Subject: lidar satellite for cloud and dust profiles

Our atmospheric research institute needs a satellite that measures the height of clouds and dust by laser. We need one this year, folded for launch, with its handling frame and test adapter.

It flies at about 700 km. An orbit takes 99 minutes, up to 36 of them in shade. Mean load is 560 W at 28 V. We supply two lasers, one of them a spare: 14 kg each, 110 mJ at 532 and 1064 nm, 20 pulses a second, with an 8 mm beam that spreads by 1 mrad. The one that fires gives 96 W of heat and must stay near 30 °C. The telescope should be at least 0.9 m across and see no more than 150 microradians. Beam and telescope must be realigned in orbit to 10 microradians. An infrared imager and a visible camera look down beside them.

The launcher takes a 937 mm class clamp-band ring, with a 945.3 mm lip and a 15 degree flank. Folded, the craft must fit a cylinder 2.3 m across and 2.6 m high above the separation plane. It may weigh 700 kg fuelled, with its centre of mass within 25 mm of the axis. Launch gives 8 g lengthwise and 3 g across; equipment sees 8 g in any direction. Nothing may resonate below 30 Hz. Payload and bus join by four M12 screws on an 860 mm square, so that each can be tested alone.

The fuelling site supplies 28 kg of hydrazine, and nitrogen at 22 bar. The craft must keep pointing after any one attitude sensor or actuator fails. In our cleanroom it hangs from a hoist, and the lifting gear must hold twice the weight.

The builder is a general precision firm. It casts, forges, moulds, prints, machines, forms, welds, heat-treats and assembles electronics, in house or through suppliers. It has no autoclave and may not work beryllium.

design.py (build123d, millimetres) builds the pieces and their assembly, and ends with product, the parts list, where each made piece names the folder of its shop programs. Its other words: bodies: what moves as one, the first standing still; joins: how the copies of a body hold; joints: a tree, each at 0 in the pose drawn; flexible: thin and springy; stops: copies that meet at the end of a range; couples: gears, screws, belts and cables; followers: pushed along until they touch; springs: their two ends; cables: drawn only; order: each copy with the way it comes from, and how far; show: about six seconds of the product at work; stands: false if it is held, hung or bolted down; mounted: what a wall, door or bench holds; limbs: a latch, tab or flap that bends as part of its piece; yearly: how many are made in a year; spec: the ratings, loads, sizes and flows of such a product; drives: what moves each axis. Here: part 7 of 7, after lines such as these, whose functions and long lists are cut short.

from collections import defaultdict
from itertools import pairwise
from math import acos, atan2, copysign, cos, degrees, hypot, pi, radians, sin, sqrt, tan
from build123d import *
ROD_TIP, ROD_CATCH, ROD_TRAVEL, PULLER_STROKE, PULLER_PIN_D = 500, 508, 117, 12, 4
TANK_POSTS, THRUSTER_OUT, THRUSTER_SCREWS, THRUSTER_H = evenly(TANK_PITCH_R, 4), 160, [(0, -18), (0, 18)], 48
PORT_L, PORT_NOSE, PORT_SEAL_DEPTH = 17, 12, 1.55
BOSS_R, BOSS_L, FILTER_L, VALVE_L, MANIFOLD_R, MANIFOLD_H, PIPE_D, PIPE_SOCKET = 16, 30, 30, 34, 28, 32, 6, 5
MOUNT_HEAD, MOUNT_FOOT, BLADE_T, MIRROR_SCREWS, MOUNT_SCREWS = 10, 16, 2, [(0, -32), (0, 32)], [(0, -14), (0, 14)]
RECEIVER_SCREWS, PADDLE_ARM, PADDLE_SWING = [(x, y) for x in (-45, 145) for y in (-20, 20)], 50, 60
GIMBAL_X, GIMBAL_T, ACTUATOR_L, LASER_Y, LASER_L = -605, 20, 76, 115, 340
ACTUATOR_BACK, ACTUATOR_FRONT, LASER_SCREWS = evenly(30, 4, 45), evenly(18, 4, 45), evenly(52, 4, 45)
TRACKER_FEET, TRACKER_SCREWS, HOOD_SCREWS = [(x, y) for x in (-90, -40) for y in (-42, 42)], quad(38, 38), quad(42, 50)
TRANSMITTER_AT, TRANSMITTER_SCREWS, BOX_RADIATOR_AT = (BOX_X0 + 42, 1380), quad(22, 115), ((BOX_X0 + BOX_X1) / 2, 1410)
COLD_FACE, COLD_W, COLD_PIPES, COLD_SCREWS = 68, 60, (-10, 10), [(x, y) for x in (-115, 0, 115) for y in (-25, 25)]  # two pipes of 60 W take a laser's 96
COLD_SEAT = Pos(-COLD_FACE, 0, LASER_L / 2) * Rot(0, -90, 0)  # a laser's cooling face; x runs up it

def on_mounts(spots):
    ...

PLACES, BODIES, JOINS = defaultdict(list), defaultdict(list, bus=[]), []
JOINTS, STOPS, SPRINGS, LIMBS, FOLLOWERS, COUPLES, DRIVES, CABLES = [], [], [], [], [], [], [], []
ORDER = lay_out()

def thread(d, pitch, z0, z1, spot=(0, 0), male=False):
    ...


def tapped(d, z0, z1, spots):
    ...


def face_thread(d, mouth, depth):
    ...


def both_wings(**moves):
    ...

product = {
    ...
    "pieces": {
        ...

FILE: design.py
        "Tank stay": {"folder": "tank_stay", "material": "aluminium 6061-T6", "finish": "aluminium"},
        "Stay block": {"folder": "stay_block", "material": "aluminium 6061-T6", "finish": "aluminium"},
        "Peel shim": {"bought": "laminated peel shim 18 x 9 x 2, leaves of 0.05", "material": "stainless steel 304", "finish": "steel", "grams": 3},
        "Manifold": {"folder": "manifold", "material": "stainless steel 304", "finish": "steel"},
        "Pipe": {"folder": "pipe", "material": "stainless steel 304", "finish": "steel"},
        "Gas line": {"folder": "gas_line", "material": "titanium grade 2", "finish": "steel"},
        "Fuel line": {"folder": "fuel_line", "material": "titanium grade 2", "finish": "steel"},
        "Diaphragm": {"bought": "hydrazine tank diaphragm 420 mm with sealing bead, EPDM", "material": "rubber EPDM", "finish": "black rubber", "grams": 460},
        "Tank heater": {"bought": "formed foil heater band 28 V 10 W with thermostat and thermal cut-out", "material": "polyimide", "finish": "#b06a20 plastic", "grams": 50},
        "Manifold heater": {"bought": "wrap-on foil heater 28 V 3 W with thermostat and thermal cut-out", "material": "polyimide", "finish": "#b06a20 plastic", "grams": 3, "flexible": True},
        "Pipe heater": {"bought": "spiral foil heater tape 0.25 m, 28 V 1 W with thermostat and thermal cut-out", "material": "polyimide", "finish": "#b06a20 plastic", "grams": 5},
        "Line heater": {"bought": "spiral foil heater tape 0.32 m, 28 V 1 W with thermostat and thermal cut-out", "material": "polyimide", "finish": "#b06a20 plastic", "grams": 6},
        "Propellant filter": {"bought": "propellant filter 10 micron, 25 bar", "material": "stainless steel 304", "finish": "steel", "grams": 90, "threads": [thread(10, 1.5, 0, PORT_NOSE, male=True), thread(10, 1.5, -FILTER_L, 15 - FILTER_L)]},
        "Latch valve": {"bought": "propellant latch valve 28 V, 25 bar", "material": "stainless steel 304", "finish": "steel", "grams": 350, "threads": [thread(10, 1.5, 0, PORT_NOSE, male=True), thread(10, 1.5, -VALVE_L, 15 - VALVE_L)]},
        "Fill valve": {"bought": "flanged fill and drain valve with weld stub, 25 bar", "material": "titanium grade 2", "finish": "steel", "grams": 90, "threads": tapped(4, 0, 7, THRUSTER_SCREWS)},
        "Port plug": {"bought": "screw plug M10, 25 bar", "material": "titanium grade 2", "finish": "steel", "grams": 12, "threads": [thread(10, 1.5, 0, -PORT_NOSE, male=True)]},
        "Pressure transducer": {"bought": "pressure transducer 25 bar, 28 V", "material": "stainless steel 304", "finish": "steel", "grams": 130, "threads": [thread(10, 1.5, 0, -PORT_NOSE, male=True)]},
        "Thruster": {"bought": "hydrazine thruster 1 N with dual-seat valve, valve and catalyst heaters and thermostats, 28 V 6 W", "material": "stainless steel 304", "finish": "steel", "grams": 290, "threads": tapped(4, 0, 7, THRUSTER_SCREWS)},
        "Front wall": {"folder": "front_wall", "material": "aluminium 5052-H32", "finish": "#26262a paint"},
        "Front blanket": {"folder": "front_blanket", "material": "PET", "finish": "#2a2a2e plastic"},
        "Back wall": {"folder": "back_wall", "material": "aluminium 5052-H32", "finish": "#26262a paint"},
        "Back blanket": {"folder": "back_blanket", "material": "PET", "finish": "#2a2a2e plastic"},
        "Tracker post": {"folder": "tracker_post", "material": "aluminium 6061-T6", "finish": "aluminium"},
        "Imager post": {"folder": "imager_post", "material": "aluminium 6061-T6", "finish": "aluminium"},
        "Payload floor": {"folder": "payload_floor", "material": "aluminium 6061-T6", "finish": "#26262a paint"},
        "Long rib": {"folder": "long_rib", "material": "aluminium 6061-T6", "finish": "#26262a paint"},
        "Cross rib": {"folder": "cross_rib", "material": "aluminium 6061-T6", "finish": "aluminium"},
        "Wall cleat": {"folder": "wall_cleat", "material": "aluminium 6061-T6", "finish": "aluminium"},
        "Payload deck": {"folder": "payload_deck", "material": "aluminium 6061-T6", "finish": "#26262a paint"},
        "Sunshade": {"folder": "sunshade", "material": "aluminium 5052-H32", "finish": "#26262a paint"},
        "Shade rim": {"folder": "shade_rim", "material": "aluminium 5052-H32", "finish": "gold"},
        "Shade foot": {"folder": "shade_foot", "material": "phenolic laminate", "finish": "#cdb27c plastic"},
        "Shade blanket": {"folder": "shade_blanket", "material": "PET", "finish": "gold"},
        "Deck blanket": {"folder": "deck_blanket", "material": "PET", "finish": "gold"},
        "Optical bench": {"folder": "optical_bench", "material": "aluminium 6061-T6", "finish": "black anodised"},
        "Bench post": {"folder": "bench_post", "material": "aluminium 6061-T6", "finish": "aluminium"},
        "Bench web": {"folder": "bench_web", "material": "aluminium 6061-T6", "finish": "aluminium"},
        "Mirror mount": {"folder": "mirror_mount", "material": "titanium grade 2", "finish": "steel"},
        "Primary mirror": {"bought": "beryllium telescope mirror 1000 mm, f/0.83", "material": "beryllium", "finish": "chrome", "grams": 27000, "threads": tapped(6, 0, 14, on_mounts(MIRROR_SCREWS))},
        "Secondary mirror": {"bought": "convex telescope mirror 76 mm", "material": "glass", "finish": "chrome", "grams": 150},
        "Baffle": {"folder": "baffle", "material": "stainless steel 430", "finish": "black paint"},
        "Baffle foot": {"folder": "baffle_foot", "material": "stainless steel 430", "finish": "black paint"},
        "Baffle stop": {"folder": "baffle_stop", "material": "stainless steel 430", "finish": "black paint"},
        "Focus shim": {"folder": "focus_shim", "material": "stainless steel 430", "finish": "steel"},
        "Vane": {"folder": "vane", "material": "stainless steel 430", "finish": "black paint"},
        "Secondary cell": {"folder": "secondary_cell", "material": "stainless steel 430", "finish": "black paint"},
        "Field stop": {"folder": "field_stop", "material": "aluminium 6061-T6", "finish": "black anodised"},
        "Receiver plate": {"folder": "receiver_plate", "material": "aluminium 6061-T6", "finish": "black anodised"},
        "Receiver shroud": {"folder": "receiver_shroud", "material": "aluminium 6061-T6", "finish": "black anodised"},
        "Receiver block": {"folder": "receiver_block", "material": "aluminium 6061-T6", "finish": "black anodised"},
        "Fold prism": {"bought": "fold prism cube 30 mm", "material": "glass", "finish": "clear", "grams": 68},
        "Dichroic": {"bought": "dichroic beam splitter cube 30 mm, 532 and 1064 nm", "material": "glass", "finish": "clear", "grams": 68},
        "Etalon": {"bought": "etalon and filter in a 30 mm cube, 532 nm", "material": "glass", "finish": "clear", "grams": 68},
        "Polariser": {"bought": "polarising beam splitter cube 30 mm", "material": "glass", "finish": "clear", "grams": 68},
        "Collimator": {"bought": "collimating lens 25 mm", "material": "glass", "finish": "clear", "grams": 7},
        "Depolariser": {"bought": "quartz depolariser 20 mm", "material": "glass", "finish": "clear", "grams": 3},
        "Filter": {"bought": "infrared band filter 22 mm", "material": "glass", "finish": "clear", "grams": 6},
        "Expander lens": {"bought": "aspheric beam expander lens 90 mm, focus 125 mm, corrected for 532 and 1064 nm", "material": "glass", "finish": "clear", "grams": 150},
        "Diverging lens": {"bought": "diverging laser lens 20 mm, focus -12.5 mm, coated for 532 and 1064 nm", "material": "glass", "finish": "clear", "grams": 2},
        "Avalanche diode": {"bought": "avalanche photodiode module 1064 nm, 28 V 2 W", "material": "aluminium", "finish": "black anodised", "grams": 300},
        "Photomultiplier": {"bought": "photomultiplier module 532 nm, 28 V 2 W", "material": "aluminium", "finish": "black anodised", "grams": 600},
        "Imager lens": {"bought": "afocal germanium fore-optics in their barrel", "material": "aluminium", "finish": "black anodised", "grams": 250},
        "Microbolometer": {"bought": "uncooled microbolometer camera core with f/0.75 lens", "material": "aluminium", "finish": "black anodised", "grams": 300},
        "Shutter paddle": {"folder": "shutter_paddle", "material": "aluminium 6061-T6", "finish": "black anodised"},
        "Depolariser paddle": {"folder": "depolariser_paddle", "material": "aluminium 6061-T6", "finish": "black anodised"},
        "Actuator case": {"bought": "rotary actuator: 1.8 degree stepper, planetary head 50 to 1, strain wave reducer 17, 100 to 1, encoder, 24 N m, 54 N m peak, 28 V 1 A", "material": "aluminium", "finish": "black anodised", "grams": 1000, "threads": tapped(5, 0, 12, ACTUATOR_BACK)},
        "Actuator output": {"bought": "rotary actuator: 1.8 degree stepper, planetary head 50 to 1, strain wave reducer 17, 100 to 1, encoder, 24 N m, 54 N m peak, 28 V 1 A", "material": "alloy steel", "finish": "steel", "grams": 300, "threads": tapped(5, ACTUATOR_L, ACTUATOR_L - 12, ACTUATOR_FRONT)},
        "Gimbal pedestal": {"folder": "gimbal_pedestal", "material": "aluminium 6061-T6", "finish": "aluminium"},
        "Pedestal brace": {"folder": "pedestal_brace", "material": "aluminium 6061-T6", "finish": "aluminium"},
        "Gimbal elbow": {"folder": "gimbal_elbow", "material": "aluminium 6061-T6", "finish": "aluminium"},
        "Gimbal pin": {"folder": "gimbal_pin", "material": "stainless steel 303", "finish": "steel"},
        "Gimbal bearing outer ring": {"bought": "BEARING 6004"},
        "Gimbal bearing inner ring": {"bought": "BEARING 6004"},
        "Gimbal cradle": {"folder": "gimbal_cradle", "material": "aluminium 6061-T6", "finish": "aluminium"},
        "Laser platform": {"folder": "laser_platform", "material": "aluminium 6061-T6", "finish": "aluminium"},
        "Laser": {"bought": "Q-switched Nd:YAG laser, 110 mJ at 532 and 1064 nm, 20 Hz, sealed, conduction cooled", "material": "aluminium", "finish": "aluminium", "grams": 14000,
                  "threads": tapped(5, 0, 12, LASER_SCREWS) + [face_thread(4, COLD_SEAT * Pos(spot), 10) for spot in COLD_SCREWS]},
        "Expander barrel": {"folder": "expander_barrel", "material": "aluminium 6061-T6", "finish": "black anodised"},
        "Wide field camera": {"bought": "wide field camera 645 nm, 28 V 8 W", "material": "aluminium", "finish": "gold", "grams": 2600},
        "X-band mast": {"folder": "x_band_mast", "material": "aluminium 6061-T6", "finish": "aluminium"},
        "X-band antenna": {"bought": "isoflux X-band antenna 8.0 to 8.4 GHz, right-hand circular, 5 dBi at 62 degrees, SMA", "material": "aluminium", "finish": "white paint", "grams": 220},
        "Magnetometer": {"bought": "three-axis magnetometer 28 V 1 W", "material": "aluminium", "finish": "gold", "grams": 300},
        "Tracker bracket": {"folder": "tracker_bracket", "material": "aluminium 5052-H32", "finish": "#26262a paint"},
        "Tracker gusset": {"folder": "tracker_gusset", "material": "aluminium 5052-H32", "finish": "#26262a paint"},
        "Star tracker": {"bought": "star tracker 28 V 9 W", "material": "aluminium", "finish": "gold", "grams": 3000, "threads": tapped(4, 0, -10, TRACKER_SCREWS)},
        "Tracker hood": {"folder": "tracker_hood", "material": "PA12", "finish": "gold"},
        "Hood insert": {"bought": "threaded insert M5, 7 x 8, for bonding", "material": "brass", "finish": "brass", "grams": 1.2, "threads": [thread(5, 0.8, 0, 8)]},
        "Hood cover": {"folder": "hood_cover", "material": "aluminium 6061-T6", "finish": "#b9b08c paint"},
        "Cover screw": {"folder": "cover_screw", "material": "acetal (POM)", "finish": "white plastic", "threads": [thread(5, 0.8, -12, -1.6, male=True)]},
        "Transmitter cover": {"folder": "transmitter_cover", "material": "aluminium 5052-H32", "finish": "#26262a paint"},
        "Transmitter shelf": {"folder": "transmitter_shelf", "material": "aluminium 5052-H32", "finish": "#26262a paint"},
        "Transmitter radiator": {"folder": "transmitter_radiator", "material": "aluminium 6061-T6", "finish": "bright steel"},
        "X-band transmitter": {"bought": "X-band transmitter 80 Mbit/s, 28 V 45 W", "material": "aluminium", "finish": "black paint", "grams": 2500, "threads": tapped(4, 0, 10, TRANSMITTER_SCREWS)},
        "Laser radiator": {"folder": "laser_radiator", "material": "aluminium 5052-H32", "finish": "#3c3a38 steel"},
        "Pipe saddle": {"folder": "pipe_saddle", "material": "aluminium 6061-T6", "finish": "aluminium"},
        "Laser saddle": {"folder": "laser_saddle", "material": "aluminium 6061-T6", "finish": "aluminium"},
        "Heat pipe end": {"bought": "flexible ammonia heat pipe, 60 W, with two rigid ends 8 x 280", "material": "aluminium", "finish": "aluminium", "grams": 45},
        "Imager plate": {"folder": "imager_plate", "material": "aluminium 6061-T6", "finish": "aluminium"},
        "Imager cover": {"folder": "imager_cover", "material": "aluminium 5052-H32", "finish": "gold"},
        "Imager side": {"folder": "imager_side", "material": "aluminium 5052-H32", "finish": "gold"},
        "Imager stand": {"folder": "imager_stand", "material": "aluminium 5052-H32", "finish": "aluminium"},
        "Scene mirror": {"folder": "scene_mirror", "material": "aluminium 6061-T6", "finish": "chrome"},
        "Filter wheel": {"folder": "filter_wheel", "material": "aluminium 6061-T6", "finish": "black anodised"},
        "Blackbody": {"bought": "calibration blackbody with heater and thermistors", "material": "copper", "finish": "black paint", "grams": 700},
        "Button screw M3x6": {"bought": "ISO7380 M3x6"},
        "Button screw M3x8": {"bought": "ISO7380 M3x8"},
        "Button screw M4x10": {"bought": "ISO7380 M4x10"},
        "Button screw M5x12": {"bought": "ISO7380 M5x12"},
        "Button screw M5x16": {"bought": "ISO7380 M5x16"},
        "Countersunk screw M4x12": {"bought": "ISO10642 M4x12"},
        "Countersunk screw M6x20": {"bought": "ISO10642 M6x20"},
        "Screw M2.5x5": {"bought": "ISO4762 M2.5x5"},
        "Screw M2.5x8": {"bought": "ISO4762 M2.5x8"},
        "Screw M3x6": {"bought": "ISO4762 M3x6"},
        "Screw M3x8": {"bought": "ISO4762 M3x8"},
        "Screw M3x12": {"bought": "ISO4762 M3x12"},
        "Screw M3x16": {"bought": "ISO4762 M3x16"},
        "Screw M3x22": {"bought": "ISO4762 M3x22"},
        "Screw M4x10": {"bought": "ISO4762 M4x10"},
        "Screw M4x12": {"bought": "ISO4762 M4x12"},
        "Screw M4x14": {"bought": "ISO4762 M4x14"},
        "Screw M4x16": {"bought": "ISO4762 M4x16"},
        "Screw M4x20": {"bought": "ISO4762 M4x20"},
        "Screw M4x35": {"bought": "ISO4762 M4x35"},
        "Screw M4x40": {"bought": "ISO4762 M4x40"},
        "Screw M5x10": {"bought": "ISO4762 M5x10"},
        "Screw M5x12": {"bought": "ISO4762 M5x12"},
        "Screw M5x14": {"bought": "ISO4762 M5x14"},
        "Screw M5x20": {"bought": "ISO4762 M5x20"},
        "Screw M5x25": {"bought": "ISO4762 M5x25"},
        "Screw M5x30": {"bought": "ISO4762 M5x30"},
        "Screw M5x40": {"bought": "ISO4762 M5x40"},
        "Screw M5x55": {"bought": "ISO4762 M5x55"},
        "Screw M6x12": {"bought": "ISO4762 M6x12"},
        "Screw M6x16": {"bought": "ISO4762 M6x16"},

        "Screw M6x20": {"bought": "ISO4762 M6x20"},
        "Screw M6x25": {"bought": "ISO4762 M6x25"},
        "Screw M6x30": {"bought": "ISO4762 M6x30"},
        "Screw M8x20": {"bought": "ISO4762 M8x20"},
        "Screw M8x25": {"bought": "ISO4762 M8x25"},
        "Screw M8x30": {"bought": "ISO4762 M8x30"},
        "Screw M8x35": {"bought": "ISO4762 M8x35"},
        "Screw M8x50": {"bought": "ISO4762 M8x50"},
        "Screw M8x70": {"bought": "ISO4762 M8x70"},
        "Screw M8x160": {"bought": "ISO4762 M8x160"},
        "Screw M12x30": {"bought": "ISO4762 M12x30"},
        "Screw M12x80": {"bought": "ISO4762 M12x80"},
        "Screw M12x110": {"bought": "ISO4762 M12x110 10.9"},
        "Set screw M3x5": {"bought": "ISO4026 M3x5"},
        "Set screw M4x6": {"bought": "ISO4026 M4x6"},
        "Set screw M4x12": {"bought": "ISO4026 M4x12"},
    },
    "bodies": BODIES,
    "joins": JOINS,
    "joints": JOINTS,
    "stops": STOPS,
    "couples": COUPLES,
    "springs": SPRINGS,
    "limbs": LIMBS,
    "followers": FOLLOWERS,
    "drives": DRIVES,  # a wing's drive holds the folded wing's weight; a wing turns only when open, in orbit or on a rig
    # Rails. Array: 36 V, 3.9 A a panel and 31 A in all, from the cells through each panel's own diode boards, cable and slip ring ways to the power unit.
    # Bus: 28 V, 40 A, from the battery through the battery plug to the power unit, and on to the data unit, which fuses and switches every load.
    # Ground power comes to the power unit by the socket behind the front beam.
    # Wheels: 28 V, 2.8 A each, by the wheel's socket to its own three-phase board, which reads the Hall sensors.
    # Wing steppers: chopped to 0.5 A a phase by the stepper board, which also feeds the absolute encoders with 5 V and clocks them. No axis has a brake.
    # Pin pullers: 5 A pulses from the data unit. Thrusters, latch valve, torque rods, gyros, sun sensors and radios: data unit; each receiver has a coax to its antenna.
    # A wing's two sun sensors each have a line in one of the last panel's two cables, and a way of the slip ring.
    # Bus heaters: 28 V, 8.2 A in all, from the data unit, each behind its own thermostat; 120 W lie on the battery, and those of the pipes are fed from the manifold's.
    # Payload heaters: 28 V, 9.3 A, from the data unit by the loom's first strand to the heater box: 60 W on each laser, 120 W on the floor and 20 W under the etalon.
    # Star trackers and magnetometers: 28 V, 0.7 A, fed and read by the data unit through the same strand and box, whether the payload is on or off.
    # Payload: 28 V, 12 A, by the loom's other two strands to the payload controller, which drives the boresight actuators (1 A), the shutter and the
    # depolariser (0.3 A) and feeds lasers, detectors and camera. The imager's electronics drive its scene mirror and filter wheel.
    # Stop: there is no button. The arming plug closes the supply of drives and pyrotechnics, and the battery plug that of the whole craft.
    "cables": CABLES,
    "order": ORDER,
    "show": [
        {"move": both_wings(pin=(PULLER_STROKE, 4)), "seconds": 0.3},
        {"move": both_wings(rod=(ROD_TRAVEL, 4)), "seconds": 0.4},
        {"move": both_wings(root=(90, 0), fold=(180, 4)), "seconds": 3},
        {"move": {"right drive": 180, "left drive": -180, **{f"wheel {k + 1}": 1440 for k in range(4)},
                  "boresight x": 1, "boresight y": -1, "shutter": PADDLE_SWING, "depolariser": PADDLE_SWING, "scene mirror": 90, "filter wheel": 240}, "seconds": 3},
    ],
    "stands": False,
    "mounted": ["Lifting beam-1", "Lifting beam-2"],
    "spec": {"grams": 632000,  # 590 kg at launch, less 28 of hydrazine, and an estimated 70 of frame and adapter
             "volts": 28, "watts": 560, "loads": [{"in": "Tank half-2", "bar": 22}]},
}
